**Product**
A brushless servo motor with a holding brake and built-in position feedback, for builders of packaging and handling machines. We are a specialist maker and sell through dealers, who stock the motor, fit it and keep it running. Volume is 5,000 a year.

**Ratings**
- 1.8 kW at 5000 rpm from a 400 V three-phase servo drive
- 4.18 Nm continuous at standstill, 11.1 Nm peak
- Rapid indexing: the motor should add little inertia of its own

**Holding**
- Holds 4.18 Nm with the power off, also hot and worn
- Releases on 24 V DC, down to 10% below
- At most 45 arcminutes of play while held

**Shaft loads**
- At mid-length of the shaft end: 720 N radial at 1000 rpm, or 420 N at 5000 rpm, for 15,000 hours
- Occasional axial push or pull of 150 N

**Must fit**
- IEC 72-1 flange FF100: 80 mm j6 pilot, four 7 mm holes on a 100 mm circle for M6 bolts
- 16 mm j6 shaft end, reaching 40 mm past the mounting face, tapped M5
- Standard shaft seal 17 x 47 x 7, which dealers may add
- Existing bayonet cable plugs with shells to MIL-DTL-26482, arriving from the shaft side: size 16 four-way for power, size 16 nineteen-way for feedback, size 10 four-way for the brake
- The drive's feedback input: absolute within one turn, 1024 sine and cosine periods, and a contact that opens when the winding overheats

**Size and mass**
- At most 280 mm long with the shaft, 100 mm wide and 140 mm high with its connectors
- At most 6 kg

**Environment**
- Dry, dusty halls up to 40 °C; IP50 without the shaft seal

**Service**
- A dealer can replace the feedback unit without taking the motor off the machine

**Design reasoning**

**1. What the ratings ask**

5000 rpm is 523.6 rad/s, so 1.8 kW needs 1800 / 523.6 = 3.44 Nm. Standstill asks more, 4.18 Nm, and sets the heat. The 11.1 Nm peak sets the magnets. The shaft sees its worst bending from 720 N, 20 mm ahead of the mounting face.

**2. A long, thin rotor**

Torque grows with diameter squared times length, inertia with diameter to the fourth times length. I choose a 39 mm rotor in a 40 mm bore, with 76.65 mm of active length. The shear on its surface is 4.18 Nm / (π x 39 x 76.65 x 19.5 mm³) = 23 kPa, which I expect a potted, flange-cooled motor to carry; its temperature test is still open. Half the length would need 1.41 times the diameter and have twice the inertia. A smaller motor with a gear would add play and run above 5000 rpm. The rotor shaft is therefore the output.

**3. Magnets and sheets**

- Eight poles make 333 Hz at full speed, so both cores are 0.35 mm M270-35A sheet, 219 in each.
- With twelve teeth, cogging repeats every 15°. Three magnet packs, each turned 5° from the next, cancel its main part.
- A magnet weighs 6.3 g and pulls outward with 0.0063 x 0.0174 x 523.6² = 30 N. A stainless band 0.3 mm thick holds them all: the eight of a pack stretch it with 8 x 30 / (2π) = 38 N over 25.4 x 0.3 mm², or 5 MPa, and it yields at about 200 MPa. It leaves 0.5 mm of air.

**4. A closed stator ring**

Loose tooth segments would take more copper, but put joints in the flux path and the bore. I keep a closed ring, wound by needle through 2.6 mm slot mouths. The needle's lane costs copper: beside it 58 turns of 0.75 mm wire would fit on each tooth, and I wind 53. I estimate 0.69 Nm per ampere, so standstill takes 6.1 A crest. At 1.56 ohms a phase the copper loses 1.5 x 6.1² x 1.56 = 87 W cold, and about 125 W hot.

Folded PET film lines each slot and a wedge shuts it, moulded PBT insulators cover the tooth ends, and resin fills the rest. Three thermostats, one on a coil of each phase, open at 140 °C.

**5. Getting the heat out**

The housing is shrunk over the 80.1 mm stack on an 80 mm seat. At 115 °C aluminium outgrows steel by 11 x 10⁻⁶ x 95 x 80 = 0.08 mm, so about 0.02 mm of grip remains. Resin in the rim notches and an M5 dog-point screw back it up.

The housing is extruded. A casting with 1.5° of draft would change by 4.3 mm over its 165 mm, about as much as the wall at the flats. The extrusion also gives the corner recesses for the mounting bolts. The wall is thinnest there, 2.5 mm at the rear bore.

**6. Bearings and shaft**

The front 6203 is fixed both ways by shoulders and circlips, so it takes axial load in either direction. The rear 6202 slides against a wave spring, because housing and shaft grow differently. Their centres are 150.7 mm apart, and the load acts 34 mm ahead of the front one, which carries 720 x 184.7 / 150.7 = 882 N. With a 9.6 kN rating it lasts (9600 / 882)³ x 10⁶ / 60,000 = 21,500 hours. 420 N at 5000 rpm gives about the same.

The C45 shaft bends most critically at its 16.2 mm circlip groove: 720 N x 27.8 mm / 417 mm³ = 48 MPa. Even a notch factor of 4 makes that 192 MPa, and C45 stands about 280 MPa of alternating bending.

**7. A brake that holds without power**

Six springs of 46 N press an armature, a disc with two linings and a counterplate together. New, it holds 2 x 0.45 x 276 N x 25.25 mm = 6.3 Nm. One friction face would hold 3.1 Nm and fail.

At the lowest friction, 0.36, each spring must still give 38.3 N. At the worn gap of 0.4 mm it gives 46 x 6.1 / 6.3 = 44.5 N, and tolerance, heat and relaxation use nearly all the difference. I estimate 4.2 Nm at worst.

The hub's teeth have 0.11 mm of play at 16 mm radius and the armature guides 0.15 mm at 31.5 mm: 24 + 16 = 40 arcminutes.

**8. Feedback at the open end**

The bought optical encoder sits last on the shaft, on a 1:10 taper with one M4 screw. An M6 screw in its neck jacks it off. A spring tether stops its body turning but lets it follow the shaft endways. Everything is reached through the rear cover.

**9. Three plugs in one row**

Two rows, with the 23.8 mm flange above the 31 mm ones, would stand at least 144 mm high on an 89.4 mm body, over the limit. One row takes 87.6 mm, which leaves room to spread it within the 100 mm limit. A hood behind the plugs holds it, and slopes down where height isn't needed.

Stator leads run in a moulded duct over a flat on the brake, through the bearing wall, to a keyed socket. The hood carries the rest of the harness, ending in keyed plugs for stator, brake and encoder. The earth lead goes from its contact to a lug in the hood, then to one in the rear housing.

O-rings seal spigots and connectors, and flat gaskets seal cover and hood. Metal stops take the screw force at every gasket.

**Making 5,000 a year**

- Front shield, rear housing, cover and hood: die-cast A380; bearing seats and spigots turned, connector holes milled.
- Housing: 6063-T6 extrusion, sawn, bored in one chucking.
- Core sheets: over a million of each kind a year, so progressive dies and pre-insulated strip.
- Insulators and duct: injection-moulded. Wedges: sawn from extruded profile. Slot liners: folded from the roll.
- Shaft: turned, knurled, milled, ground. Hub and disc: turned, with cut teeth.
- Brake body: sintered soft iron. Armature and counterplate: blanked and ground.
- Gaskets: die-cut nitrile. Hood base plate and tether: stamped. End rings and brake spacers: turned. Magnet band: sawn tube. Brake springs: coiled.
- Bought: magnets, bearings, encoder, connectors, brake coil, linings, seals, screws.

**Assembly**

1. Stack, line and wind the stator; shrink the housing on; fit the set screw and duct; pot under vacuum.
2. Fix the front bearing in its shield and screw the shield on.
3. Press the front ring and the packs on the shaft and glue the magnets on; add the rear ring and the band, and balance the rotor while both rings are open to the drill; then fit the brake hub.
4. Build the brake and shim its gap to 0.2 to 0.25 mm. Drop it onto the hub in full view, press on the rear bearing, slide the rear housing over it and screw the brake to its wall.
5. Guide the rotor in from the rear; fit screws, shaft shim and circlip.
6. Fit the wired hood, plug in stator and brake, then fit the encoder, set its angle and close the cover.

**Check against the brief**

- 1.8 kW at 5000 rpm, 4.18 Nm continuous: to be tested for temperature. I estimate 330 V between lines at full speed.
- 11.1 Nm peak: estimated 11.5 Nm at 19 A crest; to be tested.
- Low inertia: served by the thin rotor; to be measured.
- Holding 4.18 Nm hot and worn: missed. I estimate 4.2 Nm, almost no margin, and a hanging load could slip and hit someone. Before release the brake must get stronger springs, and a lower wear limit so that the coil can still lift them; it then needs resetting sooner. Springs of 54 N, reset at 0.35 mm, would give 52.5 N there and hold about 4.2 x 52.5 / 44.5 = 4.95 Nm; the springs and the coil's pull on them are still to be worked out and tested.
- Release at 21.6 V: about 310 N of pull against 267 N of the present springs at 0.4 mm; to be tested with the stronger ones at their lower wear limit.
- Play: 40 arcminutes at nominal sizes. The 5 left are only 0.046 mm at the armature guides, or 0.013 mm at the hub's key, whose play isn't in the sum, so tolerances decide. The key's fit and the tolerances of teeth and guides must be worked out before release, and the play then tested.
- Radial loads: met for bearing fatigue, about 21,500 hours; the grease's life in a warm motor is to be tested. Axial load: met as an occasional load, held both ways; with the wave spring's 90 N it makes 240 N, and the 6203 can take half its static rating of 4.75 kN.
- Flange: met, with an 80 mm pilot and four 7 mm holes on 100 mm. Seal: met, with a 47 mm seat 7.5 mm deep round the 17 mm land. Drive signals: met, with 1024 periods, absolute within a turn, and the thermostats' contact. Cable plugs: missed. Shell sizes and contacts match, but the two size 16 plugs sit only 32.1 mm apart; their coupling rings can be about 32.5 mm across and would then touch. The brake plug's ring, 28.1 mm from the power plug, would have only 2 x (28.1 - 16.25) = 23.7 mm, barely its own size. Before release the receptacles must move apart and the hood grow wider, which the model doesn't have yet. Moving the outer two 5 mm outward would leave 4.6 mm between the large rings; the wider hood, the leads' ways inside it and the room for fingers at the middle ring are still to be worked out.
- Shaft end: met in diameter, reach and thread. The seal's 17 mm land starts 3 mm ahead of the face, so hubs get about 35 mm of 16 mm diameter.
- Size: met, 253 x 89.4 x 126.3 mm; the wider hood would take the width to 99.4 mm. Mass: met, 5.45 kg.
- IP50 at 40 °C: to be tested.
- Feedback exchange in place: met, but its angle must be set again.
- Volume: the processes above suit 5,000 a year, about 20 each working day; the times for winding and potting are still to be worked out.

Trade-offs I accept: the potted winding can't be repaired, and resetting a worn brake means drawing the rotor out.

The PET liners I don't accept: the film is good for 130 °C in long use, so it has no heat reserve at 140 °C, and a failed liner lets the winding's voltage onto the core. Before release they must change to a class F film such as PEN. Its ageing still needs a test, together with the PBT insulators and wedges, which are typically good for only 130 to 140 °C.

The model doesn't have the stronger brake springs, the lower wear limit or the class F liners yet.

design.py (build123d, millimetres) builds the pieces and their assembly, and ends with product, the parts list, where each made piece names the folder of its shop programs. Part 1 of 3:

FILE: design.py
"""Brushless servo motor, frame 100: 1.8 kW at 5000 rpm, with holding brake and sin/cos encoder."""
import math
from functools import cache

from build123d import *


# Each piece has its axis along z, y up and x across. Sizes named *_AT lie behind the mounting face.
FRAME = 89.4
HALF = FRAME / 2
STOCK = 0.5  # on the machined faces of the die castings
DRAFT, CORE_DRAFT = 1.5, 3
LEAD_IN, RING_EDGE = 0.5, 0.3
FIT, BRAKE_FIT = 0.07, 0.1  # clearance of the spigots and of the brake's pilot
CLEAR_M3, CLEAR_M4 = 3.4, 4.5
GASKET_T, GASKET_GAP, NECK_LAND = 1, 0.8, 3.3  # 50 Shore A, squeezed as far as the metal stops at the screws
CORD, CORD_GROOVE_W, CORD_GROOVE_H = 1.5, 2.2, 1.2  # O-rings on both spigots and behind the receptacles
DOWEL_D, DOWEL_L, DOWEL_IN = 3, 8, 5  # clocks each end casting
DOWEL_DRILL, DOWEL_REAMED, DOWEL_SLIP_D, DOWEL_SLIP_L = 2.8, DOWEL_IN + 0.5, 3.2, DOWEL_L - DOWEL_IN + 1

# Front shield: IEC 72-1 flange FF100
FLANGE_T, FLANGE_CLIP_D, FLANGE_CORNER_R = 9.9, 119, 4
BOLT_CIRCLE, BOLT_HOLE_D = 100, 7
PILOT_D, PILOT_H = 80, 2.8
POCKET_OUT_D, POCKET_IN_D, POCKET_FLOOR = 72.5, 53.5, 5.5
RIB_W, RIB_TOP = 15, 0.5
LUG_D, LUG_W, LUG_TOP = 58, 13, -1.6
MARK_D, MARK_R, MARK_DEPTH = 9, 32.3, 0.3  # ejector marks on the ribs
SEAL_SEAT_D, SEAL_SEAT_END = 47, 4.7  # takes the optional shaft seal 17 x 47 x 7
FRONT_SCREW = (23, 40.5)
NOTCH_R, NOTCH_FLARE, NOTCH_FLOOR, NOTCH_LIP_R = 4.4, 14.5, 5.9, 2.5
FRONT_DOWEL = (17, -41.2)
FRONT_HUB_D, FRONT_LIP_D, FRONT_LIP_T = 49, 35, 2.5
FRONT_SPIGOT_L, FRONT_SPIGOT_BORE, FRONT_CORD_AT = 6, 72, 12
WEB_T, WEB_H = 3, 4.5
BACK_POCKET, BACK_POCKET_FLOOR = (9.6, 9), 4  # behind each rib
RELIEF_BORE, RELIEF_D, RELIEF_FLOOR, CORED_D = 80.6, 84.6, 7.8, 5  # under the housing's end

# Bearings: bore, outside, width, inner ring's outside
FRONT_BEARING, FRONT_BEARING_AT = (17, 40, 12, 24.4), 8  # 6203 with C3 clearance, the fixed one
REAR_BEARING, REAR_BEARING_AT = (15, 35, 11, 21.4), 159.2  # 6202, free to slide 1 each way
JOURNAL_TIGHT, FRONT_SEAT_TIGHT = 0.005, 0.015  # k5 and N7; the seat is warmed and wetted with retaining compound
FRONT_BEARING_END = FRONT_BEARING_AT + FRONT_BEARING[2]
REAR_BEARING_END = REAR_BEARING_AT + REAR_BEARING[2]
# Circlips: groove diameter, thickness, ring width, eye's reach
BORE_CLIP = (42.5, 1.75, 3.9, 6.4)  # DIN 472 40
SHAFT_CLIP = (16.2, 1, 2.3, 3.8)  # DIN 471 17
HUB_CLIP = (17, 1.2, 2.4, 3.9)  # DIN 471 18
CLIP_PLAY = 0.1
BORE_SHIM, SHAFT_SHIM = (39.8, 34, 0.3), (24, 17.1, 0.3)  # picked to take the fixed bearing's end play up
WAVE_D, WAVE_BORE, WAVE_T, WAVE_GAP, WAVE_PRESS = 34.4, 29, 0.4, 2, 0.2

# Housing
REAR_AT = 175
HOUSING_L = REAR_AT - FLANGE_T
RAIL, RECESS_R, RAIL_R = 28.2, 7, 0.8
GROOVE_FROM, GROOVE_FOOT, GROOVE_TO, GROOVE_DEPTH = 10, 17.8, 19, 2.6
RAW_BORE, FRONT_BORE, STATOR_SEAT, REAR_BORE = 78, 79, 80, 80.5
HOUSING_THREAD_L = 12

# Stator: 12 teeth, 53 turns of 0.75 wire (0.83 over the enamel) on each, four coils a phase in star
CORE_STEEL = "electrical steel M270-35A"  # both cores; the strip comes with insulating bonding varnish on both faces
SHEET_T, PACKS, PACK_SHEETS = 0.35, 3, 73
SHEETS = PACKS * PACK_SHEETS
PACK_L, STACK_L, STACK_AT = PACK_SHEETS * SHEET_T, SHEETS * SHEET_T, 32
STACK_END = STACK_AT + STACK_L
TEETH, STATOR_D, STATOR_BORE = 12, STATOR_SEAT + 0.1, 40  # shrunk into an M7 seat: 0.02 tight at least with the housing at 115 C
LOCK_D, LOCK_L, LOCK_DOG, LOCK_AT = 5, 6, (3.5, 1.5), STACK_AT + STACK_L / 2  # a set screw from below keys the stack by its dog
LOCK_TIP_R, RIM_NOTCH_W, RIM_NOTCH_R = 38.6, LOCK_DOG[0] + 0.05, 39.3  # resin in the other notches bonds the stack to the housing
TOOTH_W, TOOTH_NECK, TOOTH_TIP, SLOT_BACK, SLOT_MOUTH, SLOT_R = 5.8, 21.7, 20.8, 35.4, 2.6, 0.6
PEG_D, PEG_L, PEG_R = 1.6, 2, 37.1
LINER_T, LINER_PLAY = 0.2, 0.05  # the resin fills the play that lets a liner slide in
LINER_LAP, LINER_SHORT = 2, 0.2  # a liner laps over the insulator at each end, and ends just short of the slot's mouth
LINER_L, LINED_W, SADDLE_R = STACK_L + 2 * LINER_LAP, TOOTH_W + 2 * (LINER_T + LINER_PLAY), 1.2
WEDGE_HEAD, WEDGE_BLADE_T, WEDGE_TO = [(1.3, 21.2), (2.3, 21.8), (2.3, 22.3), (0.7, 22.7)], 1.4, 36.15
SADDLE_H = LINER_LAP + SADDLE_R
SADDLE_WINDOW = (3, 8)
INNER_CHEEK, OUTER_CHEEK, WING_AT = (9.2, 1, 5.5), (16.6, 1.1, 8.7), LINER_LAP + 0.2  # width, thickness, height
FOOT_W, FOOT_T, FOOT_END, GATE_REST = 8, 1.3, 38.8, 0.15
# The coil's steps: where each starts on the tooth, and its build. Their six layers take 14 + 13 + 13 + 9 + 6 + 3 = 58 turns,
# and leave a lane of 2 down each slot for the 1.8 winding needle
COIL_STEPS = ((23.2, 1.6), (24.2, 2.3), (26.9, 3), (29.6, 3.7), (32.3, 4.4))
COIL_FROM, COIL_TO, CROWN_H = COIL_STEPS[0][0], SLOT_BACK - LINER_PLAY - LINER_T, SADDLE_H + COIL_STEPS[-1][1]
LINK_TRACKS = (24.2, 26.2, 28.2)  # the links of U, V and W keep to a radius each, and never cross
STAR_ANGLE, STAR_FROM, STAR_H = 135, 23.5, 3.8  # the star point's splice lies in the valley between two coils
RESIN_BORE, FRONT_RESIN_H, REAR_RESIN_H, RESIN_FILM, RESIN_COLLAR = 40.4, 9, 12, 0.02, (26, 22)  # collar round the duct: width, height
THERMOSTAT, THERMOSTAT_Y, THERMOSTAT_COILS = (13.5, 5.4, 2.4), 32.6, (9, 10, 11)  # on one coil of each phase
SPLICE_D, SPLICE_L = 2.6, 7
SLEEVE_D, PHASE_D, BRAKE_LEAD_D, SIGNAL_D = 1.5, 2.2, 1.4, 1  # over the insulation

# A duct carries the stator's leads over the brake, and holds their socket where it shows behind the bearing wall
DUCT, DUCT_R, DUCT_Y, DUCT_AT, DUCT_END = (18, 4.5), 2, 32.55, STACK_END + 14, 166
PHASE_WAYS, PHASE_WAY_D, THERMOSTAT_WAYS, THERMOSTAT_WAY_D = (-1.8, 2.4, 6.6), SPLICE_D + 0.1, (-7.2, -5), 1.4
BRAKE_SOCKET, BRAKE_SOCKET_Y, BRAKE_PLUG_WAYS = (8, 4), 27.5, (-1.5, 1.5)
MOUTHS_AT, PLUG_DEPTH, PLUG_OUT, PLUG_WALL, PLUG_KEY, TAIL_L = 180, 9, 6, 0.8, (1.6, 0.4), 4

# Rotor: 8 poles in three skewed packs
POLES, SKEW, CORE_AF, CORE_BORE = 8, 5, 31.6, 20
CORE_HOLE_D, CORE_HOLE_R, NIB_W, NIB_R = 3.8, 13, 0.9, 17.6
MAGNET_W, MAGNET_L, MAGNET_H, MAGNET_EDGE = 11.6, 25.4, 3.3, 1.9
BAND_D, BAND_T, BAND_GLUE, END_RING_T = 39, 0.3, 0.1, 3
END_RING_D, BAND_L = BAND_D - 2 * (BAND_T + BAND_GLUE), STACK_L + 2 * END_RING_T

# Shaft: IEC 72-1 end 16 j6 x 40, tapped M5
SHAFT_D, SHAFT_TIP_AT, SHAFT_STEP_AT, TIP_CHAMFER = 16, -40, -3, 0.7
TIP_THREAD, TIP_THREAD_L, TIP_SINK_D = 5, 12.5, 6.4
STEP_RELIEF_D, STEP_RELIEF_W = 15.6, 1.5
COLLAR_D, CORE_SEAT_D, HUB_SEAT_D, WAIST_D = 23, CORE_BORE + 0.03, 17.98, 17.8  # the core seat is knurled straight
CONE_AT, CONE_L, CONE_D, CONE_TAPER, CONE_THREAD_L = 175, 10, 12, 10, 12  # the encoder's 1:10 taper
CONE_END_D = CONE_D - (CONE_L - RING_EDGE) / CONE_TAPER  # where the chamfer begins
SHAFT_END_AT = CONE_AT + CONE_L
KEY_W, KEY_L, KEY_SEAT_DEPTH, KEYWAY_TO = 6, 14, 3.5, 11.8  # DIN 6885 A 6 x 6 x 14

# Brake: six springs of 46 N on two linings hold 6.3 Nm when new, and the rated 4.18 Nm hot and worn
# At 120 C and 21.6 V the coil lifts the armature over as much as 0.4 of air
BRAKE_D, BRAKE_FLAT, BRAKE_BORE, BRAKE_L, BRAKE_BACK_AT = 72, 29.7, 22, 24, 160
BRAKE_CIRCLE_R, BRAKE_ANGLES, BRAKE_GAP = 31.5, (30, 150, 270), 0.2
BRAKE_SHIM = (6.5, 4.1, 0.3)  # picked from 0.1 to 0.5 to set the gap at 0.2 to 0.25; a thinner one sets it again after wear
BRAKE_PILOT_D, BRAKE_PILOT_H, BRAKE_RECESS_H = 44, 1.5, 1.8
WELL_IN_D, WELL_OUT_D, WELL_DEPTH, BRAKE_COIL_L = 38, 55, 17, 16.7
BRAKE_LEAD_HOLE_D, BRAKE_LEAD_Y = 4, 25.2
SPRINGS, SPRING_SPREAD, SPRING_D, SPRING_WIRE, SPRING_COILS, SPRING_FREE = 6, 22, 5.4, 0.9, 10, 22.5
SPRING_POCKET_D, SPRING_POCKET_L = 5.8, 16
SPRING_L = SPRING_POCKET_L + BRAKE_GAP
ARMATURE_T, PLATE_T, PLATE_BORE = 4.8, 2.8, 40
DISC_D, DISC_T, DISC_COLLAR_D, DISC_L, LINING_BORE, LINING_T = 55, 1.5, 38, 7, 46, 1.1  # a lining with its film of glue
SPACER_D, SPACER_BORE, SPACER_EDGE, GUIDE_W = 6.5, 4.2, 0.2, 6.65
HUB_BORE, HUB_L, HUB_NECK_D, HUB_NECK_L, HUB_AT = 18, 16, 28, 8, 113
HUB_MODULE, HUB_TEETH, HUB_BACKLASH, TOOTH_LEAD = 1, 32, 0.11, 30  # teeth and guides lose 24 + 16 arcminutes
BRAKE_AT = BRAKE_BACK_AT - BRAKE_L
ARMATURE_AT = BRAKE_AT - BRAKE_GAP - ARMATURE_T
DISC_AT = ARMATURE_AT - LINING_T - DISC_T
PLATE_END = DISC_AT - LINING_T
PLATE_AT, SPACER_AT = PLATE_END - PLATE_T, PLATE_END + BRAKE_SHIM[2]
SPACER_L = BRAKE_AT - SPACER_AT

# Rear housing, from its joint with the housing; pairs are front, rear
REAR_L, REAR_FLANGE_T, NECK_TOP = 32.5, 5.5, 46.2
LOBE_X, LOBE_TOP, LOBE_BOTTOM = (HALF, 43.8), (24.2, 20.2), (-RAIL, -27)
NECK_X, BARREL_R = (37.4, 36.4), (41.4, 40.5)
SHOULDER_R, NECK_ROOT_R, LOBE_R = 4.4, 2.6, 2
REAR_SCREW, REAR_DOWEL = (23.5, 38.5), (40, -23)
REAR_WALL, BAY_X, BAY_TOP = 3.1, 29.2, 43.5
NECK_PAD_W, NECK_PAD_TOP = 7, 7  # round the front hood screw
SEAL_RING, EARTH_WASHER = (7, 4.1, 1), (8, 4.3, 0.5)  # outside, bore, height
CHAMBER_R = BARREL_R[1] - REAR_WALL
NOSE_L, NOSE_BORE, WALL_T, REAR_SPIGOT_L, REAR_CORD_AT = REAR_AT - BRAKE_BACK_AT, 73, 4, 7, -4.4
REAR_HUB_D, REAR_LIP_D = 42.5, 28
LEAD_PLAY = 0.4  # round the duct and the brake's socket in the bearing wall
LEAD_WINDOW = (DUCT[0] + 2 * LEAD_PLAY, 24.6, DUCT_Y + DUCT[1] / 2 + LEAD_PLAY)  # width, bottom, top
NECK_WINDOW, WINDOW_R = (44, 9, 26.5), 4.5  # width, front, rear
GROMMET_T, GROMMET_L, GROMMET_TIGHT = 1, 6, 0.1
BOSS_D, BOSS_TOP, TETHER_SCREW_R, EARTH_R, EARTH_ANGLE = 8, -3, 31, 30, 56
COVER_SCREWS = [(side * x, y) for x, y in ((40.1, -22.4), (32.1, 31)) for side in (1, -1)]
COVER_THREAD_L = 7
COVER_STOP, COVER_STOP_FROM, COVER_NOTCH = (4, 1.4), (-1.5, -2), 8  # a bare pad beside each screw bears on the housing
COVER_T, COVER_INSET, COVER_LIP_H, COVER_LIP_T = 2.4, 0.8, 5, 2
LABEL = (46, 28, 0.3)
COVER_AT = REAR_AT + REAR_L + GASKET_GAP

# Encoder and tether
ENCODER_AT, ENCODER_D, ENCODER_BODY_L, ENCODER_L, ENCODER_SHAFT_D, ENCODER_SHAFT_END = 178, 50, 15, 25, 15, 22
ENCODER_SCREW_R, ENCODER_THREAD_L, CODE_DISC_D, CODE_DISC_Z, BOARD_D, BOARD_T = 18, 7, 40, 12, 47, 1.6
ENCODER_NECK_D, FORCING_D, FORCING_L = 10, 6, 8  # an M6 screw in place of the M4 jacks the encoder off its taper
ENCODER_PAD_D, ENCODER_PAD_H = 7, 1.2  # keep the tether's ring free to flex
PLUG, PLUG_Z, PLUG_Y, PLUG_GRIP, PLUG_TURN = (12, 9, 5), 19.6, 22.5, 0.04, 30
TETHER_T, TETHER_D, TETHER_BORE, TETHER_ARM_W, TETHER_BEND_R = 0.3, 44, 22, 14, 1.2
TETHER_LEG_X, TETHER_EAR_X, TETHER_SLOT = 24.6, 34.6, 8
TETHER_DROP = ENCODER_AT - REAR_AT - BOSS_TOP

# Hood, from its front face; its tops are heights above the axis
HOOD_AT, HOOD_L, HOOD_TOP, HOOD_BACK_TOP = 166.5, 39.5, 81, 61.5
HOOD_X, HOOD_BACK_X, HOOD_TAPER_FROM, HOOD_SLOPE_FROM = HALF, 39.8, 8.5, 7
HOOD_EDGE_R, HOOD_DRAFT = 2.5, 1
HOOD_WALL, HOOD_FRONT_T, HOOD_LEAD_D, HOOD_LEAD_L = 3, 6.5, 3.2, 8.5
SEAM_Z, SEAM_W, SEAM_DEPTH = 2.2, 1, 0.4
RIDGE_W, RIDGE_FROM, RIDGE_TO, RIDGE_H = 64, 5.4, 8, 0.6
TOP_SLOT_X, TOP_SLOT_Z, TOP_SLOT = 20, 4.1, (20, 1.4, 0.8)
BASE_T, BASE_LEDGE = 1.5, 0.3
BASE_Y = NECK_TOP + GASKET_GAP
HOOD_Y = BASE_Y + BASE_T + GASKET_GAP
HOOD_BOSS_D, HOOD_SINK_D, NECK_THREAD_L = 7, 6.2, 9
# Pressed in the hood base, a sleeve at each screw stands between hood and neck, and earths the base
LIMITER_D, LIMITER_KNURL, LIMITER_BORE, LIMITER_L, LIMITER_HOLE_D = 5, 0.04, 3.3, HOOD_Y - NECK_TOP, 5.2
HOOD_EARTH, HOOD_EARTH_THREAD_L = (21, 59, 189), 8  # across, above the axis, behind the mounting face
# Hood screws: across, behind the mounting face, height of the seat
HOOD_SCREWS = [(-12.35, 178.5, 69), (32.6, 199, 68), (-32.6, 199, 68)]

# Bayonet receptacles with the sizes of MIL-DTL-26482 shells 16 and 10: flange, hole pitch, collar, barrel, tail
SHELL_16, SHELL_10 = (31, 24.6, 28.4, 25.4, 24.1), (23.8, 18.3, 18, 15, 14.6)
SOCKET_Y, BRAKE_X, POWER_X, FEEDBACK_X = 65, 31.8, 3.7, -28.4
SOCKETS = [(BRAKE_X, SHELL_10), (POWER_X, SHELL_16), (FEEDBACK_X, SHELL_16)]
SOCKET_FLANGE_T, SOCKET_MOUTH, SOCKET_WALL, SOCKET_TAIL, TAIL_WALL = 2.4, -14.4, 1.3, 7.5, 1.5
SOCKET_PLAY, SOCKET_HOLE_L, SOCKET_THREAD_L = 0.5, 8.2, 4.4  # the threads are blind
SOCKET_SEAT_W = 2  # round each tail, for its O-ring: the flange itself lies on the hood's bare face
INSERT_FACE, INSERT_END, PIN_TIP, PIN_END = -5.9, 8.5, -12.4, 10
POWER_PIN, SIGNAL_PIN = (2.8, 3.6), (1.6, 2.2)  # pin, crimp barrel


def polar(r, angle):
    return r * math.cos(math.radians(angle)), r * math.sin(math.radians(angle))


def turned_by(point, angle):
    c, s = polar(1, angle)
    return point[0] * c - point[1] * s, point[0] * s + point[1] * c


def lean(depth, angle):
    return depth * math.tan(math.radians(angle))


def square_of(x, y):
    return [(x, y), (-x, y), (-x, -y), (x, -y)]


BOLT_HOLES = [polar(BOLT_CIRCLE / 2, 45 + 90 * k) for k in range(4)]
FRONT_SCREWS = [turned_by(FRONT_SCREW, 90 * k) for k in range(4)]
REAR_SCREWS = square_of(*REAR_SCREW)
BRAKE_SCREWS = [polar(BRAKE_CIRCLE_R, a) for a in BRAKE_ANGLES]
SPRING_SEATS = [polar(BRAKE_CIRCLE_R, a + side * SPRING_SPREAD) for a in BRAKE_ANGLES for side in (-1, 1)]
TETHER_SCREWS = [(TETHER_SCREW_R, 0), (-TETHER_SCREW_R, 0)]
ENCODER_SCREWS = [(0, ENCODER_SCREW_R), (0, -ENCODER_SCREW_R)]
EARTH_SCREW = polar(EARTH_R, EARTH_ANGLE)
TOOTH_ANGLES = [120 - 360 / TEETH * k for k in range(TEETH)]
SOCKET_SCREWS = [(x + u, SOCKET_Y + v) for x, shell in SOCKETS for u, v in square_of(shell[1] / 2, shell[1] / 2)]
POWER_PINS = square_of(4, 4)  # U, V, W, earth
BRAKE_WAYS = [polar(3, 90 * k) for k in (1, 3, 0, 2)]
FEEDBACK_WAYS = [*(polar(7.2, 90 + 30 * k) for k in range(12)), *(polar(3.7, 75 + 60 * k) for k in range(6)), (0, 0)]
BRAKE_PINS, FEEDBACK_PINS = BRAKE_WAYS[:2], [FEEDBACK_WAYS[k] for k in (13, 12, 2, 1, 14, 15, 3, 4, 0, 5)]
BELOW, ABOVE = (Align.CENTER, Align.CENTER, Align.MAX), (Align.CENTER, Align.CENTER, Align.MIN)


def plan(y):
    """A level plane at height y: its sketches are drawn in x and z, and its normal points down."""
    return Plane(origin=(0, y, 0), x_dir=(1, 0, 0), z_dir=(0, -1, 0))


def outline(points, plane=Plane.XY):
    """A polygon; a third number at a corner is its radius."""
    area = sum(a[0] * b[1] - a[1] * b[0] for a, b in zip(points, [*points[1:], points[0]]))
    with BuildSketch(plane) as sketch:
        Polygon(*[p[:2] for p in (points if area > 0 else points[::-1])], align=None)
        for x, y, *radius in points:
            if radius:
                fillet(sketch.vertices().sort_by_distance((x, y, 0))[0], radius[0])
    return sketch.sketch


def section(points):
    """The half section of a round piece, from points of radius and z."""
    return outline(points, Plane.XZ)


def ring_section(outside, bore, z0, z1, edge=0):
    """The half section of a ring, with a chamfer on each edge."""
    a, b = bore / 2, outside / 2
    if not edge:
        return section([(a, z0), (b, z0), (b, z1), (a, z1)])
    return section([(a + edge, z0), (b - edge, z0), (b, z0 + edge), (b, z1 - edge), (b - edge, z1), (a + edge, z1),
                    (a, z1 - edge), (a, z0 + edge)])


def mirrored(points):
    """A symmetric outline from its +x half."""
    return [*points, *((-p[0], *p[1:]) for p in points[::-1] if p[0])]


def faces_at(part, z):
    return part.faces().filter_by(Plane.XY).filter_by_position(Axis.Z, z - 0.1, z + 0.1)


def drill_depth(d, thread_l):
    """How deep a blind thread's core hole goes at full diameter."""
    return thread_l + 2 * PITCH[d]


PITCH = {3: 0.5, 4: 0.7, 5: 0.8, 6: 1}


@cache
def tapped_hole(d, thread_l):
    """A blind thread from z = 0 down, with its core hole and the drill's point."""
    core, depth = (d - PITCH[d]) / 2, drill_depth(d, thread_l)
    with BuildPart() as hole:
        revolve(section([(0, 0), (d / 2, 0), (d / 2, -thread_l), (core, -thread_l), (core, -depth), (0, -depth - lean(core, 20))]), Axis.Z)
    return hole.part


@cache
def dowel_hole():
    """Reamed from z = 0 down, with the drilled hole beyond it."""
    core, depth = DOWEL_DRILL / 2, DOWEL_REAMED + 0.6
    with BuildPart() as hole:
        revolve(section([(0, 0), (DOWEL_D / 2, 0), (DOWEL_D / 2, -DOWEL_REAMED), (core, -DOWEL_REAMED), (core, -depth),
                         (0, -depth - lean(core, 20))]), Axis.Z)
    return hole.part


def facing_front(x, y, z):
    """The place of a hole or screw that goes in from the front."""
    return Location((x, y, z), (180, 0, 0))


def facing_up(x, y, z):
    """The place of a hole or screw that goes in from above."""
    return Location((x, y, z), (-90, 0, 0))


def facing_down(x, y, z):
    """The place of a hole or screw that goes in from below."""
    return Location((x, y, z), (90, 0, 0))


# ---------------------------------------------------------------- front shield
FRONT_HUB_END, FRONT_SPIGOT_END = FRONT_BEARING_END + FRONT_LIP_T, FLANGE_T + FRONT_SPIGOT_L
FRONT_SPIGOT_R, FRONT_SEAT_R = (FRONT_BORE - FIT) / 2, (FRONT_BEARING[1] - FRONT_SEAT_TIGHT) / 2
# Turned contours, radius and z
PILOT_CONTOUR = [(PILOT_D / 2 - LEAD_IN, -PILOT_H), (PILOT_D / 2, LEAD_IN - PILOT_H), (PILOT_D / 2, 0)]
FRONT_BORE_CONTOUR = [
    (SEAL_SEAT_D / 2 + LEAD_IN, -PILOT_H), (SEAL_SEAT_D / 2, LEAD_IN - PILOT_H), (SEAL_SEAT_D / 2, SEAL_SEAT_END),
    (FRONT_SEAT_R + LEAD_IN, SEAL_SEAT_END), (FRONT_SEAT_R, SEAL_SEAT_END + LEAD_IN), (FRONT_SEAT_R, FRONT_BEARING_END),
    (FRONT_LIP_D / 2, FRONT_BEARING_END), (FRONT_LIP_D / 2, FRONT_HUB_END)]
FRONT_SPIGOT_CONTOUR = [(FRONT_SPIGOT_R - LEAD_IN, FRONT_SPIGOT_END), (FRONT_SPIGOT_R, FRONT_SPIGOT_END - 2 * LEAD_IN),
                        (FRONT_SPIGOT_R, FLANGE_T)]
BORE_CLIP_AT = FRONT_BEARING_AT - BORE_SHIM[2] - BORE_CLIP[1]
BORE_GROOVE = (BORE_CLIP[0], BORE_CLIP_AT, BORE_CLIP_AT + BORE_CLIP[1] + CLIP_PLAY)  # diameter, from, to


def flange_outline(z):
    with BuildSketch(Plane.XY.offset(z)) as sketch:
        Rectangle(FRAME, FRAME)
        Circle(FLANGE_CLIP_D / 2, mode=Mode.INTERSECT)
        fillet(sketch.vertices(), FLANGE_CORNER_R)
    return sketch.sketch


def screw_notch(z):
    """Round about the screw head, blended into the rim toward the corner and flared toward the middle of the side."""
    (x, y), out = FRONT_SCREW, HALF + 2
    with BuildSketch(Plane.XY.offset(z)) as sketch:
        with BuildLine():
            seat = CenterArc((x, y), NOTCH_R, 0, -140)
            flare = Vector(NOTCH_FLARE, HALF) - seat @ 1
            lip = CenterArc((x + NOTCH_R + NOTCH_LIP_R, HALF + 0.3 - NOTCH_LIP_R), NOTCH_LIP_R, 180, -80)
            Line(seat @ 0, lip @ 0)
            Polyline(seat @ 1, seat @ 1 + flare * 1.3, ((lip @ 1).X, out), lip @ 1)
        make_face()
    return sketch.sketch


def ring_pockets(z):
    with BuildSketch(Plane.XY.offset(z)) as sketch:
        Circle(POCKET_OUT_D / 2 - lean(z + PILOT_H, CORE_DRAFT))
        Circle(POCKET_IN_D / 2 + lean(z + PILOT_H, CORE_DRAFT), mode=Mode.SUBTRACT)
        for angle in (45, 135):
            Rectangle(FRAME, RIB_W, rotation=angle, mode=Mode.SUBTRACT)
        fillet(sketch.vertices(), 1.5)
    return sketch.sketch


@cache
def front_shield_casting():
    front, back = -PILOT_H - STOCK, FLANGE_T + STOCK
    with BuildPart() as shield:
        extrude(flange_outline(back), amount=-STOCK - back, taper=1)
        revolve(section([(0, front), (PILOT_D / 2 + STOCK, front), (PILOT_D / 2 + STOCK + 0.15, -STOCK), (0, -STOCK)]), Axis.Z)
        # Spigot and bearing hub, with four webs between them
        revolve(section([
            (0, back), (FRONT_SPIGOT_R + STOCK + 0.2, back), (FRONT_SPIGOT_R + STOCK, FRONT_SPIGOT_END + STOCK),
            (FRONT_SPIGOT_BORE / 2, FRONT_SPIGOT_END + STOCK),
            (FRONT_SPIGOT_BORE / 2 - 0.5, back + 0.1, 1.5), (FRONT_HUB_D / 2 + 0.7, back + 0.1, 1.5), (FRONT_HUB_D / 2, FRONT_HUB_END, 1),
            (0, FRONT_HUB_END)]), Axis.Z)
        for angle in (0, 90):
            with BuildSketch(Plane.XY.offset(back)):
                Rectangle(FRONT_SPIGOT_BORE + 2, WEB_T + 0.5, rotation=angle)
            extrude(amount=WEB_H, taper=CORE_DRAFT)
        with BuildSketch(Plane.XY.offset(FRONT_SPIGOT_END)):
            with PolarLocations((FRONT_HUB_D + FRONT_SPIGOT_BORE) / 4, 4, 45):
                RectangleRounded(*BACK_POCKET, 2.5)
        extrude(amount=BACK_POCKET_FLOOR - FRONT_SPIGOT_END, taper=CORE_DRAFT, mode=Mode.SUBTRACT)
        fillet(faces_at(shield, BACK_POCKET_FLOOR).edges(), 1)
        slope = lean(back - RELIEF_FLOOR, 2 * CORE_DRAFT)
        revolve(section([(RELIEF_BORE / 2, back), (RELIEF_D / 2, back), (RELIEF_D / 2 - slope, RELIEF_FLOOR, 0.6),
                         (RELIEF_BORE / 2 + slope, RELIEF_FLOOR, 0.6)]), Axis.Z, mode=Mode.SUBTRACT)
        with Locations([(-x, y, back) for x, y in FRONT_SCREWS]):
            Cone(CORED_D / 2 - 0.5, CORED_D / 2, back - BACK_POCKET_FLOOR, align=BELOW, mode=Mode.SUBTRACT)
        # Ring pocket, broken by four ribs, each with a lug on the hub and an ejector mark
        rise, fall = lean(STOCK, CORE_DRAFT), lean(RIB_TOP + PILOT_H, CORE_DRAFT)
        revolve(section([(POCKET_IN_D / 2 - rise, front), (POCKET_OUT_D / 2 + rise, front), (POCKET_OUT_D / 2 - fall, RIB_TOP),
                         (POCKET_IN_D / 2 + fall, RIB_TOP)]), Axis.Z, mode=Mode.SUBTRACT)
        extrude(ring_pockets(RIB_TOP), amount=POCKET_FLOOR - RIB_TOP, taper=CORE_DRAFT + 2, mode=Mode.SUBTRACT)
        fillet(faces_at(shield, POCKET_FLOOR).edges(), 0.8)
        for angle in (45, 135):
            with BuildSketch(Plane.XY.offset(RIB_TOP)) as lugs:
                Circle(LUG_D / 2)
                Rectangle(FRAME, LUG_W, rotation=angle, mode=Mode.INTERSECT)
                fillet(lugs.vertices(), 1)
            extrude(amount=LUG_TOP - RIB_TOP, taper=CORE_DRAFT)
        with BuildSketch(Plane.XY.offset(RIB_TOP)):
            with PolarLocations(MARK_R, 4, 45):
                Circle(MARK_D / 2)
            Circle(POCKET_OUT_D / 2 - 0.6, mode=Mode.INTERSECT)
            Circle(LUG_D / 2 + 0.4, mode=Mode.SUBTRACT)
        extrude(amount=MARK_DEPTH, mode=Mode.SUBTRACT)
        for k in range(4):
            extrude(Rot(0, 0, 90 * k) * screw_notch(NOTCH_FLOOR), amount=-NOTCH_FLOOR - STOCK, dir=(0, 0, 1), taper=-2, mode=Mode.SUBTRACT)
        # Cored bore and bolt holes
        revolve(section([
            (0, front), (SEAL_SEAT_D / 2 - 0.3, front), (SEAL_SEAT_D / 2 - 0.7, SEAL_SEAT_END - STOCK, 0.8),
            (FRONT_SEAT_R - 0.25, SEAL_SEAT_END - STOCK),
            (FRONT_SEAT_R - 0.8, FRONT_BEARING_END - STOCK, 0.8), (FRONT_LIP_D / 2 - 0.4, FRONT_BEARING_END - STOCK),
            (FRONT_LIP_D / 2 - 0.6, FRONT_HUB_END), (0, FRONT_HUB_END)]), Axis.Z, mode=Mode.SUBTRACT)
        with Locations([(x, y, -STOCK) for x, y in BOLT_HOLES]):
            Cone(BOLT_HOLE_D / 2 - 0.2, BOLT_HOLE_D / 2 - 0.75, back + STOCK, align=ABOVE, mode=Mode.SUBTRACT)
    return shield.part


def make_front_shield():
    with BuildPart() as shield:
        add(front_shield_casting())
        revolve(section([(0, -FRAME), (0, -PILOT_H), *PILOT_CONTOUR, (FRAME, 0), (FRAME, -FRAME)]), Axis.Z, mode=Mode.SUBTRACT)
        revolve(section([(0, -PILOT_H), *FRONT_BORE_CONTOUR, (0, FRONT_HUB_END)]), Axis.Z, mode=Mode.SUBTRACT)
        revolve(ring_section(BORE_GROOVE[0], FRONT_LIP_D, *BORE_GROOVE[1:]), Axis.Z, mode=Mode.SUBTRACT)
        inside = FRONT_SPIGOT_BORE / 2 - 1
        revolve(section([(inside, FRAME), (inside, FRONT_SPIGOT_END), *FRONT_SPIGOT_CONTOUR, (FRAME, FLANGE_T), (FRAME, FRAME)]),
                Axis.Z, mode=Mode.SUBTRACT)
        revolve(ring_section(FRAME, FRONT_BORE - 2 * CORD_GROOVE_H, FRONT_CORD_AT - CORD_GROOVE_W / 2, FRONT_CORD_AT + CORD_GROOVE_W / 2),
                Axis.Z, mode=Mode.SUBTRACT)
        with Locations([(x, y, FLANGE_T) for x, y in BOLT_HOLES]):
            Cylinder(BOLT_HOLE_D / 2, FLANGE_T, align=BELOW, mode=Mode.SUBTRACT)
        with Locations([(x, y, FLANGE_T) for x, y in FRONT_SCREWS]):
            Cylinder(CLEAR_M4 / 2, FLANGE_T, align=BELOW, mode=Mode.SUBTRACT)
        with Locations((*FRONT_DOWEL, FLANGE_T)):
            Cylinder(DOWEL_SLIP_D / 2, DOWEL_SLIP_L, align=BELOW, mode=Mode.SUBTRACT)
    return shield.part


# ---------------------------------------------------------------- housing
SEAT_FROM, SEAT_TO = STACK_AT - FLANGE_T, STACK_END - FLANGE_T + 1
HOUSING_BORE_CONTOUR = [
    (REAR_BORE / 2 + LEAD_IN, HOUSING_L), (REAR_BORE / 2, HOUSING_L - 2 * LEAD_IN), (REAR_BORE / 2, SEAT_TO + 1),
    (STATOR_SEAT / 2, SEAT_TO),
    (STATOR_SEAT / 2, SEAT_FROM), (FRONT_BORE / 2, SEAT_FROM), (FRONT_BORE / 2, LEAD_IN), (FRONT_BORE / 2 + LEAD_IN, 0)]


def housing_profile():
    """Flat top and bottom, a recess for the mounting bolt at each corner, and two grooves in each side."""
    quarter = [(HALF, GROOVE_FROM, 2), (HALF - GROOVE_DEPTH, GROOVE_FOOT, 1), (HALF, GROOVE_TO, RAIL_R), (HALF, RAIL, RAIL_R),
               (RAIL, RAIL, RECESS_R), (RAIL, HALF, RAIL_R)]
    return outline(mirrored([*((x, -y, r) for x, y, r in quarter[::-1]), *quarter]))


def make_housing():
    with BuildPart() as housing:
        extrude(housing_profile(), amount=HOUSING_L)
        revolve(section([(0, HOUSING_L), *HOUSING_BORE_CONTOUR, (0, 0)]), Axis.Z, mode=Mode.SUBTRACT)
        with Locations([facing_front(x, y, 0) for x, y in FRONT_SCREWS] + [Pos(x, y, HOUSING_L) for x, y in REAR_SCREWS]):
            add(tapped_hole(4, HOUSING_THREAD_L), mode=Mode.SUBTRACT)
        with Locations(facing_front(*FRONT_DOWEL, 0), Pos(*REAR_DOWEL, HOUSING_L)):
            add(dowel_hole(), mode=Mode.SUBTRACT)
        with Locations(facing_up(0, -HALF, LOCK_AT - FLANGE_T)):
            Cylinder(LOCK_D / 2, LOCK_L, align=ABOVE, mode=Mode.SUBTRACT)
    return housing.part


# ---------------------------------------------------------------- rear housing and cover
REAR_SPIGOT_R, REAR_SEAT_R = (REAR_BORE - FIT) / 2, REAR_BEARING[1] / 2
NOSE_FRONT, NOSE_FLOOR, REAR_SEAT_END = -NOSE_L - BRAKE_PILOT_H, WALL_T - NOSE_L, REAR_BEARING_END + WAVE_GAP - REAR_AT
BRAKE_PILOT_R = (BRAKE_PILOT_D - BRAKE_FIT) / 2
NOSE_CONTOUR = [
    (BRAKE_PILOT_R - 0.3, NOSE_FRONT), (BRAKE_PILOT_R, NOSE_FRONT + 0.3), (BRAKE_PILOT_R, -NOSE_L), (REAR_SPIGOT_R - 2 * LEAD_IN, -NOSE_L),
    (REAR_SPIGOT_R - 0.3, LEAD_IN + 0.2 - NOSE_L),
    (REAR_SPIGOT_R - 0.3, -REAR_SPIGOT_L - 1), (REAR_SPIGOT_R, -REAR_SPIGOT_L), (REAR_SPIGOT_R, 0)]
REAR_BORE_CONTOUR = [(REAR_SEAT_R + LEAD_IN, NOSE_FRONT), (REAR_SEAT_R, NOSE_FRONT + LEAD_IN), (REAR_SEAT_R, REAR_SEAT_END),
                     (REAR_LIP_D / 2, REAR_SEAT_END), (REAR_LIP_D / 2, 0)]
NECK_SCREWS = [(x, z - REAR_AT) for x, z, _ in HOOD_SCREWS]


def rear_outline(end, z, top):
    """The rear housing across its front (0) or rear (1) end: a barrel with a lobe on each side and the neck above."""
    with BuildSketch(Plane.XY.offset(z)) as sketch:
        add(outline(mirrored([(LOBE_X[end], LOBE_BOTTOM[end], LOBE_R), (LOBE_X[end], LOBE_TOP[end], SHOULDER_R),
                              (NECK_X[end], LOBE_TOP[end], NECK_ROOT_R), (NECK_X[end], top)])))
        Circle(BARREL_R[end])
        fillet([v for v in sketch.vertices() if v.Y < 0 and abs(math.hypot(v.X, v.Y) - BARREL_R[end]) < 0.01], LOBE_R)
    return sketch.sketch


def chamber_outline(z):
    """Room for the encoder, cored out into both lobes and the neck, round the bosses of the cover screws"""
    side, low, high, neck = LOBE_X[1] - REAR_WALL, LOBE_BOTTOM[1] + REAR_WALL, LOBE_TOP[1] - REAR_WALL, NECK_X[1] - REAR_WALL
    (x, y), (_, upper) = COVER_SCREWS[0], COVER_SCREWS[2]
    with BuildSketch(Plane.XY.offset(z)) as sketch:
        add(outline(mirrored([
            (x - REAR_WALL, low, 1.5), (x - REAR_WALL, y + REAR_WALL, 2), (side, y + REAR_WALL, 1.5), (side, high, 1.5), (neck, high, 4),
            (neck, upper - 2 * REAR_WALL, 2), (BAY_X, upper - REAR_WALL, 2), (BAY_X, BAY_TOP, 4)])))
        Circle(CHAMBER_R)
        fillet([v for v in sketch.vertices() if abs(v.Y - low) < 0.01 and abs(math.hypot(v.X, v.Y) - CHAMBER_R) < 0.01], 2)
    return sketch.sketch


@cache
def rear_housing_casting():
    back = REAR_L + STOCK
    with BuildPart() as chamber:
        extrude(chamber_outline(back), amount=REAR_FLANGE_T - back, taper=DRAFT)
        fillet(faces_at(chamber, REAR_FLANGE_T).edges(), 0.6)
    with BuildPart() as rear:
        loft([rear_outline(0, -STOCK, NECK_TOP + 1), rear_outline(1, back, NECK_TOP + 0.3)], ruled=True)
        # Foot for the two lower screws
        extrude(outline(mirrored([(RAIL, -HALF, LOBE_R), (RAIL, -RAIL / 2)]), Plane.XY.offset(-STOCK)),
                amount=REAR_FLANGE_T + STOCK, taper=DRAFT)
        # Nose inside the housing, closed by the bearing wall
        revolve(section([
            (0, NOSE_FRONT - STOCK), (BRAKE_PILOT_R + STOCK, NOSE_FRONT - STOCK), (BRAKE_PILOT_R + STOCK + 0.1, -NOSE_L - STOCK),
            (REAR_SPIGOT_R + 0.1, -NOSE_L - STOCK), (REAR_SPIGOT_R + STOCK + 0.1, -STOCK), (0, -STOCK)]), Axis.Z)
        add(chamber.part, mode=Mode.SUBTRACT)
        with BuildSketch(Plane.XY.offset(NECK_PAD_TOP)):
            with Locations((HOOD_SCREWS[0][0], BAY_TOP + 1)):
                Rectangle(NECK_PAD_W, NECK_THREAD_L + 2, align=(Align.CENTER, Align.MAX))
        extrude(amount=REAR_FLANGE_T - NECK_PAD_TOP, taper=-10)
        revolve(section([
            (0, NECK_PAD_TOP), (NOSE_BORE / 2, NECK_PAD_TOP),
            (NOSE_BORE / 2 - lean(NECK_PAD_TOP - NOSE_FLOOR, DRAFT), NOSE_FLOOR, 0.7),
            (REAR_HUB_D / 2 + lean(-NOSE_FLOOR, CORE_DRAFT), NOSE_FLOOR, 1), (REAR_HUB_D / 2, 0, 1), (0, 0)]), Axis.Z, mode=Mode.SUBTRACT)
        # Bosses for the tether and the earth lug, tied to the wall
        for r, angle in ((TETHER_SCREW_R, 0), (TETHER_SCREW_R, 180), (EARTH_R, EARTH_ANGLE)):
            with BuildSketch(Plane.XY.offset(BOSS_TOP)):
                with Locations(polar(r, angle)):
                    Circle(BOSS_D / 2)
                    Rectangle(NOSE_BORE / 2 + 0.5 - r, BOSS_D, rotation=angle, align=(Align.MIN, Align.CENTER))
            extrude(amount=NOSE_FLOOR - BOSS_TOP - 0.5, taper=-CORE_DRAFT)
        revolve(section([
            (0, NOSE_FRONT - STOCK), (REAR_SEAT_R - 0.25, NOSE_FRONT - STOCK), (REAR_SEAT_R - 0.8, REAR_SEAT_END - STOCK, 0.8),
            (REAR_LIP_D / 2 - 0.4, REAR_SEAT_END - STOCK), (REAR_LIP_D / 2 - 0.6, 0), (0, 0)]), Axis.Z, mode=Mode.SUBTRACT)
    return rear.part


def neck_window(y, front, wider=0):
    """The way of the leads from the chamber to the hood; front is the place of z = 0."""
    width, z0, z1 = NECK_WINDOW
    return outline(mirrored([(width / 2 + wider, REAR_AT - front + z, WINDOW_R + wider) for z in (z0 - wider, z1 + wider)]), plan(y))


def make_rear_housing():
    with BuildPart() as rear:
        add(rear_housing_casting())
        revolve(section([(0, -FRAME), (0, NOSE_FRONT), *NOSE_CONTOUR, (FRAME, 0), (FRAME, -FRAME)]), Axis.Z, mode=Mode.SUBTRACT)
        revolve(section([(0, NOSE_FRONT), *REAR_BORE_CONTOUR, (0, 0)]), Axis.Z, mode=Mode.SUBTRACT)
        revolve(ring_section(FRAME, REAR_BORE - 2 * CORD_GROOVE_H, REAR_CORD_AT - CORD_GROOVE_W / 2, REAR_CORD_AT + CORD_GROOVE_W / 2),
                Axis.Z, mode=Mode.SUBTRACT)
        split(bisect_by=Plane.XY.offset(REAR_L), keep=Keep.BOTTOM)
        split(bisect_by=plan(NECK_TOP), keep=Keep.TOP)
        extrude(neck_window(NECK_TOP, REAR_AT), amount=NECK_TOP - BAY_TOP + 2, mode=Mode.SUBTRACT)
        width, low, high = LEAD_WINDOW
        with BuildSketch(Plane.XY.offset(-NOSE_L)):
            with Locations((0, (low + high) / 2)):
                RectangleRounded(width, high - low, DUCT_R + LEAD_PLAY)
        extrude(amount=WALL_T + 1, mode=Mode.SUBTRACT)
        for d, places in ((3, TETHER_SCREWS), (4, [EARTH_SCREW])):
            with Locations([(x, y, BOSS_TOP) for x, y in places]):
                Cylinder(d / 2, NOSE_L + BOSS_TOP, align=BELOW, mode=Mode.SUBTRACT)
        with Locations([(x, y, REAR_L) for x, y in COVER_SCREWS]):
            add(tapped_hole(3, COVER_THREAD_L), mode=Mode.SUBTRACT)
        with Locations([facing_up(x, NECK_TOP, z) for x, z in NECK_SCREWS]):
            add(tapped_hole(3, NECK_THREAD_L), mode=Mode.SUBTRACT)
        with Locations(REAR_SCREWS):
            Cylinder(CLEAR_M4 / 2, REAR_FLANGE_T, align=ABOVE, mode=Mode.SUBTRACT)
        with Locations([(x, y, -NOSE_L) for x, y in BRAKE_SCREWS]):
            Cylinder(CLEAR_M4 / 2, WALL_T, align=ABOVE, mode=Mode.SUBTRACT)
        with Locations(REAR_DOWEL):
            Cylinder(DOWEL_SLIP_D / 2, DOWEL_SLIP_L, align=ABOVE, mode=Mode.SUBTRACT)
    return rear.part


def cover_outline(inset):
    with BuildSketch() as sketch:
        add(rear_outline(1, 0, NECK_TOP))
        fillet(sketch.vertices().group_by(Axis.Y)[-1], LOBE_R)
        if inset:
            offset(amount=-inset)
    return sketch.sketch


def beside_cover_screws(size, corner, radius):
    """A rectangle at each cover screw, from a corner near it toward the cover's edge."""
    with BuildSketch() as sketch:
        for place, angle in zip(COVER_SCREWS[::2], (0, 90)):
            with Locations(Location(place, angle) * Pos(*corner)):
                RectangleRounded(*size, radius, align=(Align.MIN, Align.MAX))
        mirror(about=Plane.YZ)
    return sketch.sketch


def make_rear_cover():
    """A plate with a lip that locates and stiffens it, four stops, and a recess for the rating label"""
    lip = CHAMBER_R - 0.3
    with BuildPart() as cover:
        extrude(cover_outline(COVER_INSET), amount=COVER_T, taper=CORE_DRAFT)
        revolve(section([(lip, 0), (lip - 0.25, -COVER_LIP_H, 0.6), (lip - COVER_LIP_T, -COVER_LIP_H, 0.6),
                         (lip - COVER_LIP_T - 0.4, 0)]), Axis.Z)
        extrude(beside_cover_screws(COVER_STOP, COVER_STOP_FROM, 0.5), amount=GASKET_GAP, dir=(0, 0, -1), taper=CORE_DRAFT)
        with BuildSketch(Plane.XY.offset(COVER_T)):
            RectangleRounded(LABEL[0] + 1, LABEL[1] + 1, 2)
        extrude(amount=-LABEL[2], taper=10, mode=Mode.SUBTRACT)
        with Locations(COVER_SCREWS):
            Cone(CLEAR_M3 / 2 + 0.15, CLEAR_M3 / 2, COVER_T, align=ABOVE, mode=Mode.SUBTRACT)
    return cover.part


def make_cover_gasket():
    with BuildPart() as gasket:
        extrude(cover_outline(0), amount=GASKET_T)
        extrude(chamber_outline(0), amount=GASKET_T, mode=Mode.SUBTRACT)
        notches = beside_cover_screws((COVER_NOTCH, COVER_NOTCH), (-CLEAR_M3 / 2, 0.5), 0.5)
        extrude(notches, amount=GASKET_T, dir=(0, 0, 1), mode=Mode.SUBTRACT)
        with Locations(COVER_SCREWS):
            Hole(CLEAR_M3 / 2)
    return gasket.part


def make_rating_label():
    with BuildPart() as label:
        with BuildSketch():
            RectangleRounded(*LABEL[:2], 1.5)
        extrude(amount=LABEL[2])
    return label.part


# ---------------------------------------------------------------- hood
HOOD_H, HOOD_BACK_H, SOCKET_H = HOOD_TOP - HOOD_Y, HOOD_BACK_TOP - HOOD_Y, SOCKET_Y - HOOD_Y
HOOD_SLOPE = math.degrees(math.atan2(HOOD_H - HOOD_BACK_H, HOOD_L - HOOD_SLOPE_FROM))
HOOD_HOLES = [(x, z - HOOD_AT) for x, z, _ in HOOD_SCREWS]
HOOD_EARTH_SEAT = (HOOD_EARTH[0], HOOD_EARTH[1] - HOOD_Y, HOOD_EARTH[2] - HOOD_AT)

def hood_plan(y, front, inset=0, corner=HOOD_EDGE_R):
    """The hood from above: parallel behind the receptacles, then narrowing."""
    return outline(mirrored([(HOOD_X - inset, front), (HOOD_X - inset, HOOD_TAPER_FROM),
                             (HOOD_BACK_X - inset, HOOD_L - inset, corner)]), plan(y))


def hood_side(drop):
    """The hood from the side, drawn in z and y: a short flat top and the sloping back."""
    knee = HOOD_SLOPE_FROM - lean(drop, HOOD_SLOPE / 2)
    far = HOOD_L + 5
    return outline([(-5, -5), (far, -5), (far, HOOD_H - drop - lean(far - knee, HOOD_SLOPE)), (knee, HOOD_H - drop),
                    (-5, HOOD_H - drop)], Plane.ZY)


def hood_bosses(plane, d=HOOD_BOSS_D):
    """The three screw bosses, each tied to the nearest walls"""
    with BuildSketch(plane) as sketch:
        for place, ties in zip(HOOD_HOLES, ((-90,), (0, 45, 90), (90, 135, 180))):
            with Locations(place):
                Circle(d / 2)
                for angle in ties:
                    Rectangle(HOOD_BOSS_D + 1, d, rotation=angle, align=(Align.MIN, Align.CENTER))
    return sketch.sketch


@cache
def hood_room():
    """The inside of the hood, with a boss for the earth lug under the roof, and a cored lead for the drill in each boss"""
    with BuildPart() as room:
        extrude(hood_plan(-STOCK, HOOD_FRONT_T, HOOD_WALL, 1.5), amount=-HOOD_H, taper=DRAFT)
        extrude(hood_side(HOOD_WALL), amount=FRAME, both=True, mode=Mode.INTERSECT)
        extrude(hood_bosses(plan(-STOCK)), amount=-HOOD_H, taper=-DRAFT, mode=Mode.SUBTRACT)
        with Locations([facing_up(x, -STOCK, z) for x, z in HOOD_HOLES]):
            Cone(HOOD_LEAD_D / 2, HOOD_LEAD_D / 2 - lean(HOOD_LEAD_L, DRAFT + 0.5), HOOD_LEAD_L, align=ABOVE)
        with Locations(facing_up(*HOOD_EARTH_SEAT)):
            Cone(BOSS_D / 2, BOSS_D / 2 + lean(HOOD_H, DRAFT), HOOD_H, align=ABOVE, mode=Mode.SUBTRACT)
            Cone(1.45, 1.45 - lean(HOOD_EARTH_THREAD_L, DRAFT + 0.5), HOOD_EARTH_THREAD_L, align=ABOVE)
    return room.part


@cache
def hood_casting():
    with BuildPart() as hood:
        extrude(hood_plan(-STOCK, -2), amount=-HOOD_H - 2, taper=HOOD_DRAFT)
        extrude(hood_side(0), amount=FRAME, both=True, mode=Mode.INTERSECT)
        split(bisect_by=Plane.XY.offset(-STOCK), keep=Keep.TOP)
        side = HOOD_X - lean(HOOD_H + STOCK, HOOD_DRAFT)
        for way in (1, -1):
            corner = [(way * (side - HOOD_EDGE_R - 1), HOOD_H), (way * side, HOOD_H, HOOD_EDGE_R),
                      (way * (side + lean(5, HOOD_DRAFT)), HOOD_H - 5), (way * (side + 3), HOOD_H - 5), (way * (side + 3), HOOD_H + 3)]
            extrude(outline(corner, Plane.XY.offset(-STOCK)), amount=HOOD_L, mode=Mode.SUBTRACT)
        # Seam round the front rim, ridge and two slots on top
        seam = [(HOOD_X - SEAM_DEPTH, -STOCK), (side - SEAM_DEPTH, HOOD_H - SEAM_DEPTH, HOOD_EDGE_R - SEAM_DEPTH)]
        around = [(-FRAME, -STOCK), (-FRAME, FRAME), (FRAME, FRAME), (FRAME, -STOCK)]
        extrude(outline([*mirrored(seam), *around], Plane.XY.offset(SEAM_Z - SEAM_W / 2)), amount=SEAM_W, mode=Mode.SUBTRACT)
        extrude(outline(mirrored([(RIDGE_W / 2, RIDGE_FROM, 0.8), (RIDGE_W / 2, RIDGE_TO, 0.8)]), plan(HOOD_H + RIDGE_H)),
                amount=RIDGE_H + 1.2, taper=-10)
        with BuildSketch(plan(HOOD_H)):
            with Locations((TOP_SLOT_X, TOP_SLOT_Z), (-TOP_SLOT_X, TOP_SLOT_Z)):
                SlotOverall(*TOP_SLOT[:2])
        extrude(amount=TOP_SLOT[2], taper=5, mode=Mode.SUBTRACT)
        # Seats for the screw heads: two stand out of the slope, one is sunk
        with Locations([facing_up(x, seat - HOOD_Y, z - HOOD_AT) for x, z, seat in HOOD_SCREWS[1:]]):
            Cone(HOOD_BOSS_D / 2, HOOD_BOSS_D / 2 - 0.3, 7, align=BELOW)
        add(hood_room(), mode=Mode.SUBTRACT)
        with Locations([facing_up(x, seat - HOOD_Y, z - HOOD_AT) for x, z, seat in HOOD_SCREWS]):
            Cone(HOOD_SINK_D / 2, HOOD_SINK_D / 2 + lean(12, DRAFT), 12, align=ABOVE, mode=Mode.SUBTRACT)
        for x, shell in SOCKETS:
            with Locations((x, SOCKET_H, -STOCK)):
                r, depth = (shell[4] + SOCKET_PLAY) / 2 - 0.25, HOOD_FRONT_T + 1.5
                Cone(r, r - lean(depth, CORE_DRAFT), depth, align=ABOVE, mode=Mode.SUBTRACT)
    return hood.part


def make_hood():
    with BuildPart() as hood:
        add(hood_casting())
        split(bisect_by=Plane.XY, keep=Keep.TOP)
        split(bisect_by=plan(0), keep=Keep.BOTTOM)
        with Locations([facing_front(x, y - HOOD_Y, 0) for x, y in SOCKET_SCREWS]):
            add(tapped_hole(3, SOCKET_THREAD_L), mode=Mode.SUBTRACT)
        for x, shell in SOCKETS:
            with Locations((x, SOCKET_H, 0)):
                Cylinder((shell[4] + SOCKET_PLAY) / 2, SOCKET_HOLE_L, align=ABOVE, mode=Mode.SUBTRACT)
                Cylinder(shell[4] / 2 + SOCKET_SEAT_W, CORD_GROOVE_H, align=ABOVE, mode=Mode.SUBTRACT)
        with Locations(facing_down(*HOOD_EARTH_SEAT)):
            add(tapped_hole(4, HOOD_EARTH_THREAD_L), mode=Mode.SUBTRACT)
        with Locations([facing_up(x, 0, z) for x, z in HOOD_HOLES]):
            Cylinder(CLEAR_M3 / 2, HOOD_H, align=ABOVE, mode=Mode.SUBTRACT)
    return hood.part


# The flat pieces under the hood have their y running back from the hood's front, and their z down
def make_hood_base():
    """Closes the hood where it overhangs the neck."""
    with BuildPart() as base:
        extrude(outline(mirrored([(HOOD_X, 0, 1), (HOOD_X, HOOD_TAPER_FROM + 3),
                                  (HOOD_BACK_X + BASE_LEDGE, HOOD_L + BASE_LEDGE, HOOD_EDGE_R)])), amount=BASE_T)
        extrude(plan(0).to_local_coords(neck_window(0, HOOD_AT)), amount=BASE_T, mode=Mode.SUBTRACT)
        with Locations(HOOD_HOLES):
            Hole(LIMITER_D / 2)
    return base.part


def make_hood_gasket():
    """Follows the hood's rim and bosses; a slot under the thick front wall leaves the rubber room to bulge"""
    lip = HOOD_WALL / 2
    slot = HOOD_FRONT_T - HOOD_WALL - lip
    with BuildSketch() as window:
        add(plan(0).to_local_coords(hood_plan(0, HOOD_FRONT_T, HOOD_WALL, 1.5)))
        add(hood_bosses(Plane.XY, LIMITER_HOLE_D + 3), mode=Mode.SUBTRACT)
        with Locations((0, lip + slot / 2)):
            SlotOverall(2 * (HOOD_X - HOOD_WALL), slot)
    with BuildPart() as gasket:
        extrude(plan(0).to_local_coords(hood_plan(0, 0)), amount=GASKET_T)
        extrude(window.sketch, amount=GASKET_T, mode=Mode.SUBTRACT)
        with Locations(HOOD_HOLES):
            Hole(LIMITER_HOLE_D / 2)
    return gasket.part


def make_neck_gasket():
    """A band along the neck's edge and round its screws, notched at the front one"""
    front, back, ear = REAR_AT - HOOD_AT, HOOD_L + BASE_LEDGE, LIMITER_HOLE_D + 4
    with BuildSketch() as window:
        add(outline(mirrored([(NECK_X[0] - NECK_LAND, front + NECK_LAND, 2), (NECK_X[1] - NECK_LAND, back - NECK_LAND, 1)])))
        for place, angle in zip(HOOD_HOLES, (-90, 90, 90)):
            with Locations(place):
                Circle(ear / 2, mode=Mode.SUBTRACT)
                Rectangle(ear, ear, rotation=angle, align=(Align.MIN, Align.CENTER), mode=Mode.SUBTRACT)
    with BuildPart() as gasket:
        with BuildSketch():
            add(outline(mirrored([(NECK_X[0], front, 1), (NECK_X[1] + BASE_LEDGE, back, 1)])))
            add(window.sketch, mode=Mode.SUBTRACT)
            with Locations(HOOD_HOLES[1:]):
                Circle(LIMITER_HOLE_D / 2, mode=Mode.SUBTRACT)
            SlotCenterPoint((HOOD_HOLES[0][0], front), HOOD_HOLES[0], LIMITER_HOLE_D, mode=Mode.SUBTRACT)
        extrude(amount=GASKET_T)
    return gasket.part


def make_grommet():
    """Hangs in the hood base by its flange, and covers the edges of the neck's window"""
    with BuildPart() as grommet:
        extrude(neck_window(0, REAR_AT, GROMMET_TIGHT), amount=GROMMET_L)
        extrude(neck_window(GROMMET_T, REAR_AT, GROMMET_T), amount=GROMMET_T)
        extrude(neck_window(GROMMET_T, REAR_AT, -GROMMET_T), amount=GROMMET_L + GROMMET_T, mode=Mode.SUBTRACT)
    return grommet.part


# ---------------------------------------------------------------- receptacles
def receptacle_flange(shell):
    flange, pitch = shell[:2]
    with BuildSketch() as sketch:
        RectangleRounded(flange, flange, (flange - pitch) / 2)
        with GridLocations(pitch, pitch, 2, 2):
            Circle(CLEAR_M3 / 2, mode=Mode.SUBTRACT)
        Circle(shell[4] / 2, mode=Mode.SUBTRACT)
    return sketch.sketch


def make_receptacle_shell(shell):
    """Square flange, barrel with five keyways and three bayonet studs, and a tail that passes the hood's wall."""
    collar, barrel, tail = (d / 2 for d in shell[2:])
    bore, face = barrel - SOCKET_WALL, -SOCKET_FLANGE_T
    with BuildPart() as part:
        extrude(receptacle_flange(shell), amount=face)
        revolve(section([
            (bore, SOCKET_MOUTH), (barrel - 0.3, SOCKET_MOUTH), (barrel, SOCKET_MOUTH + 0.3), (barrel, face - 1.2),
            (collar, face - 1.2, 0.6), (collar, 0), (tail, 0),
            (tail, SOCKET_TAIL), (tail - TAIL_WALL, SOCKET_TAIL), (tail - TAIL_WALL, face), (bore, face)]), Axis.Z)
        for angle, width in ((90, 3), (195, 1.6), (230, 1.6), (305, 1.6), (355, 1.6)):
            with Locations(Location((*polar(bore, angle), SOCKET_MOUTH), angle)):
                Box(1.3, width, INSERT_FACE - SOCKET_MOUTH, align=ABOVE, mode=Mode.SUBTRACT)
        for angle in (30, 150, 270):
            with Locations(Plane((*polar(barrel - 0.4, angle), SOCKET_MOUTH + 3), z_dir=(*polar(1, angle), 0))):
                Cylinder(0.95, 1.9, align=ABOVE)
    return part.part
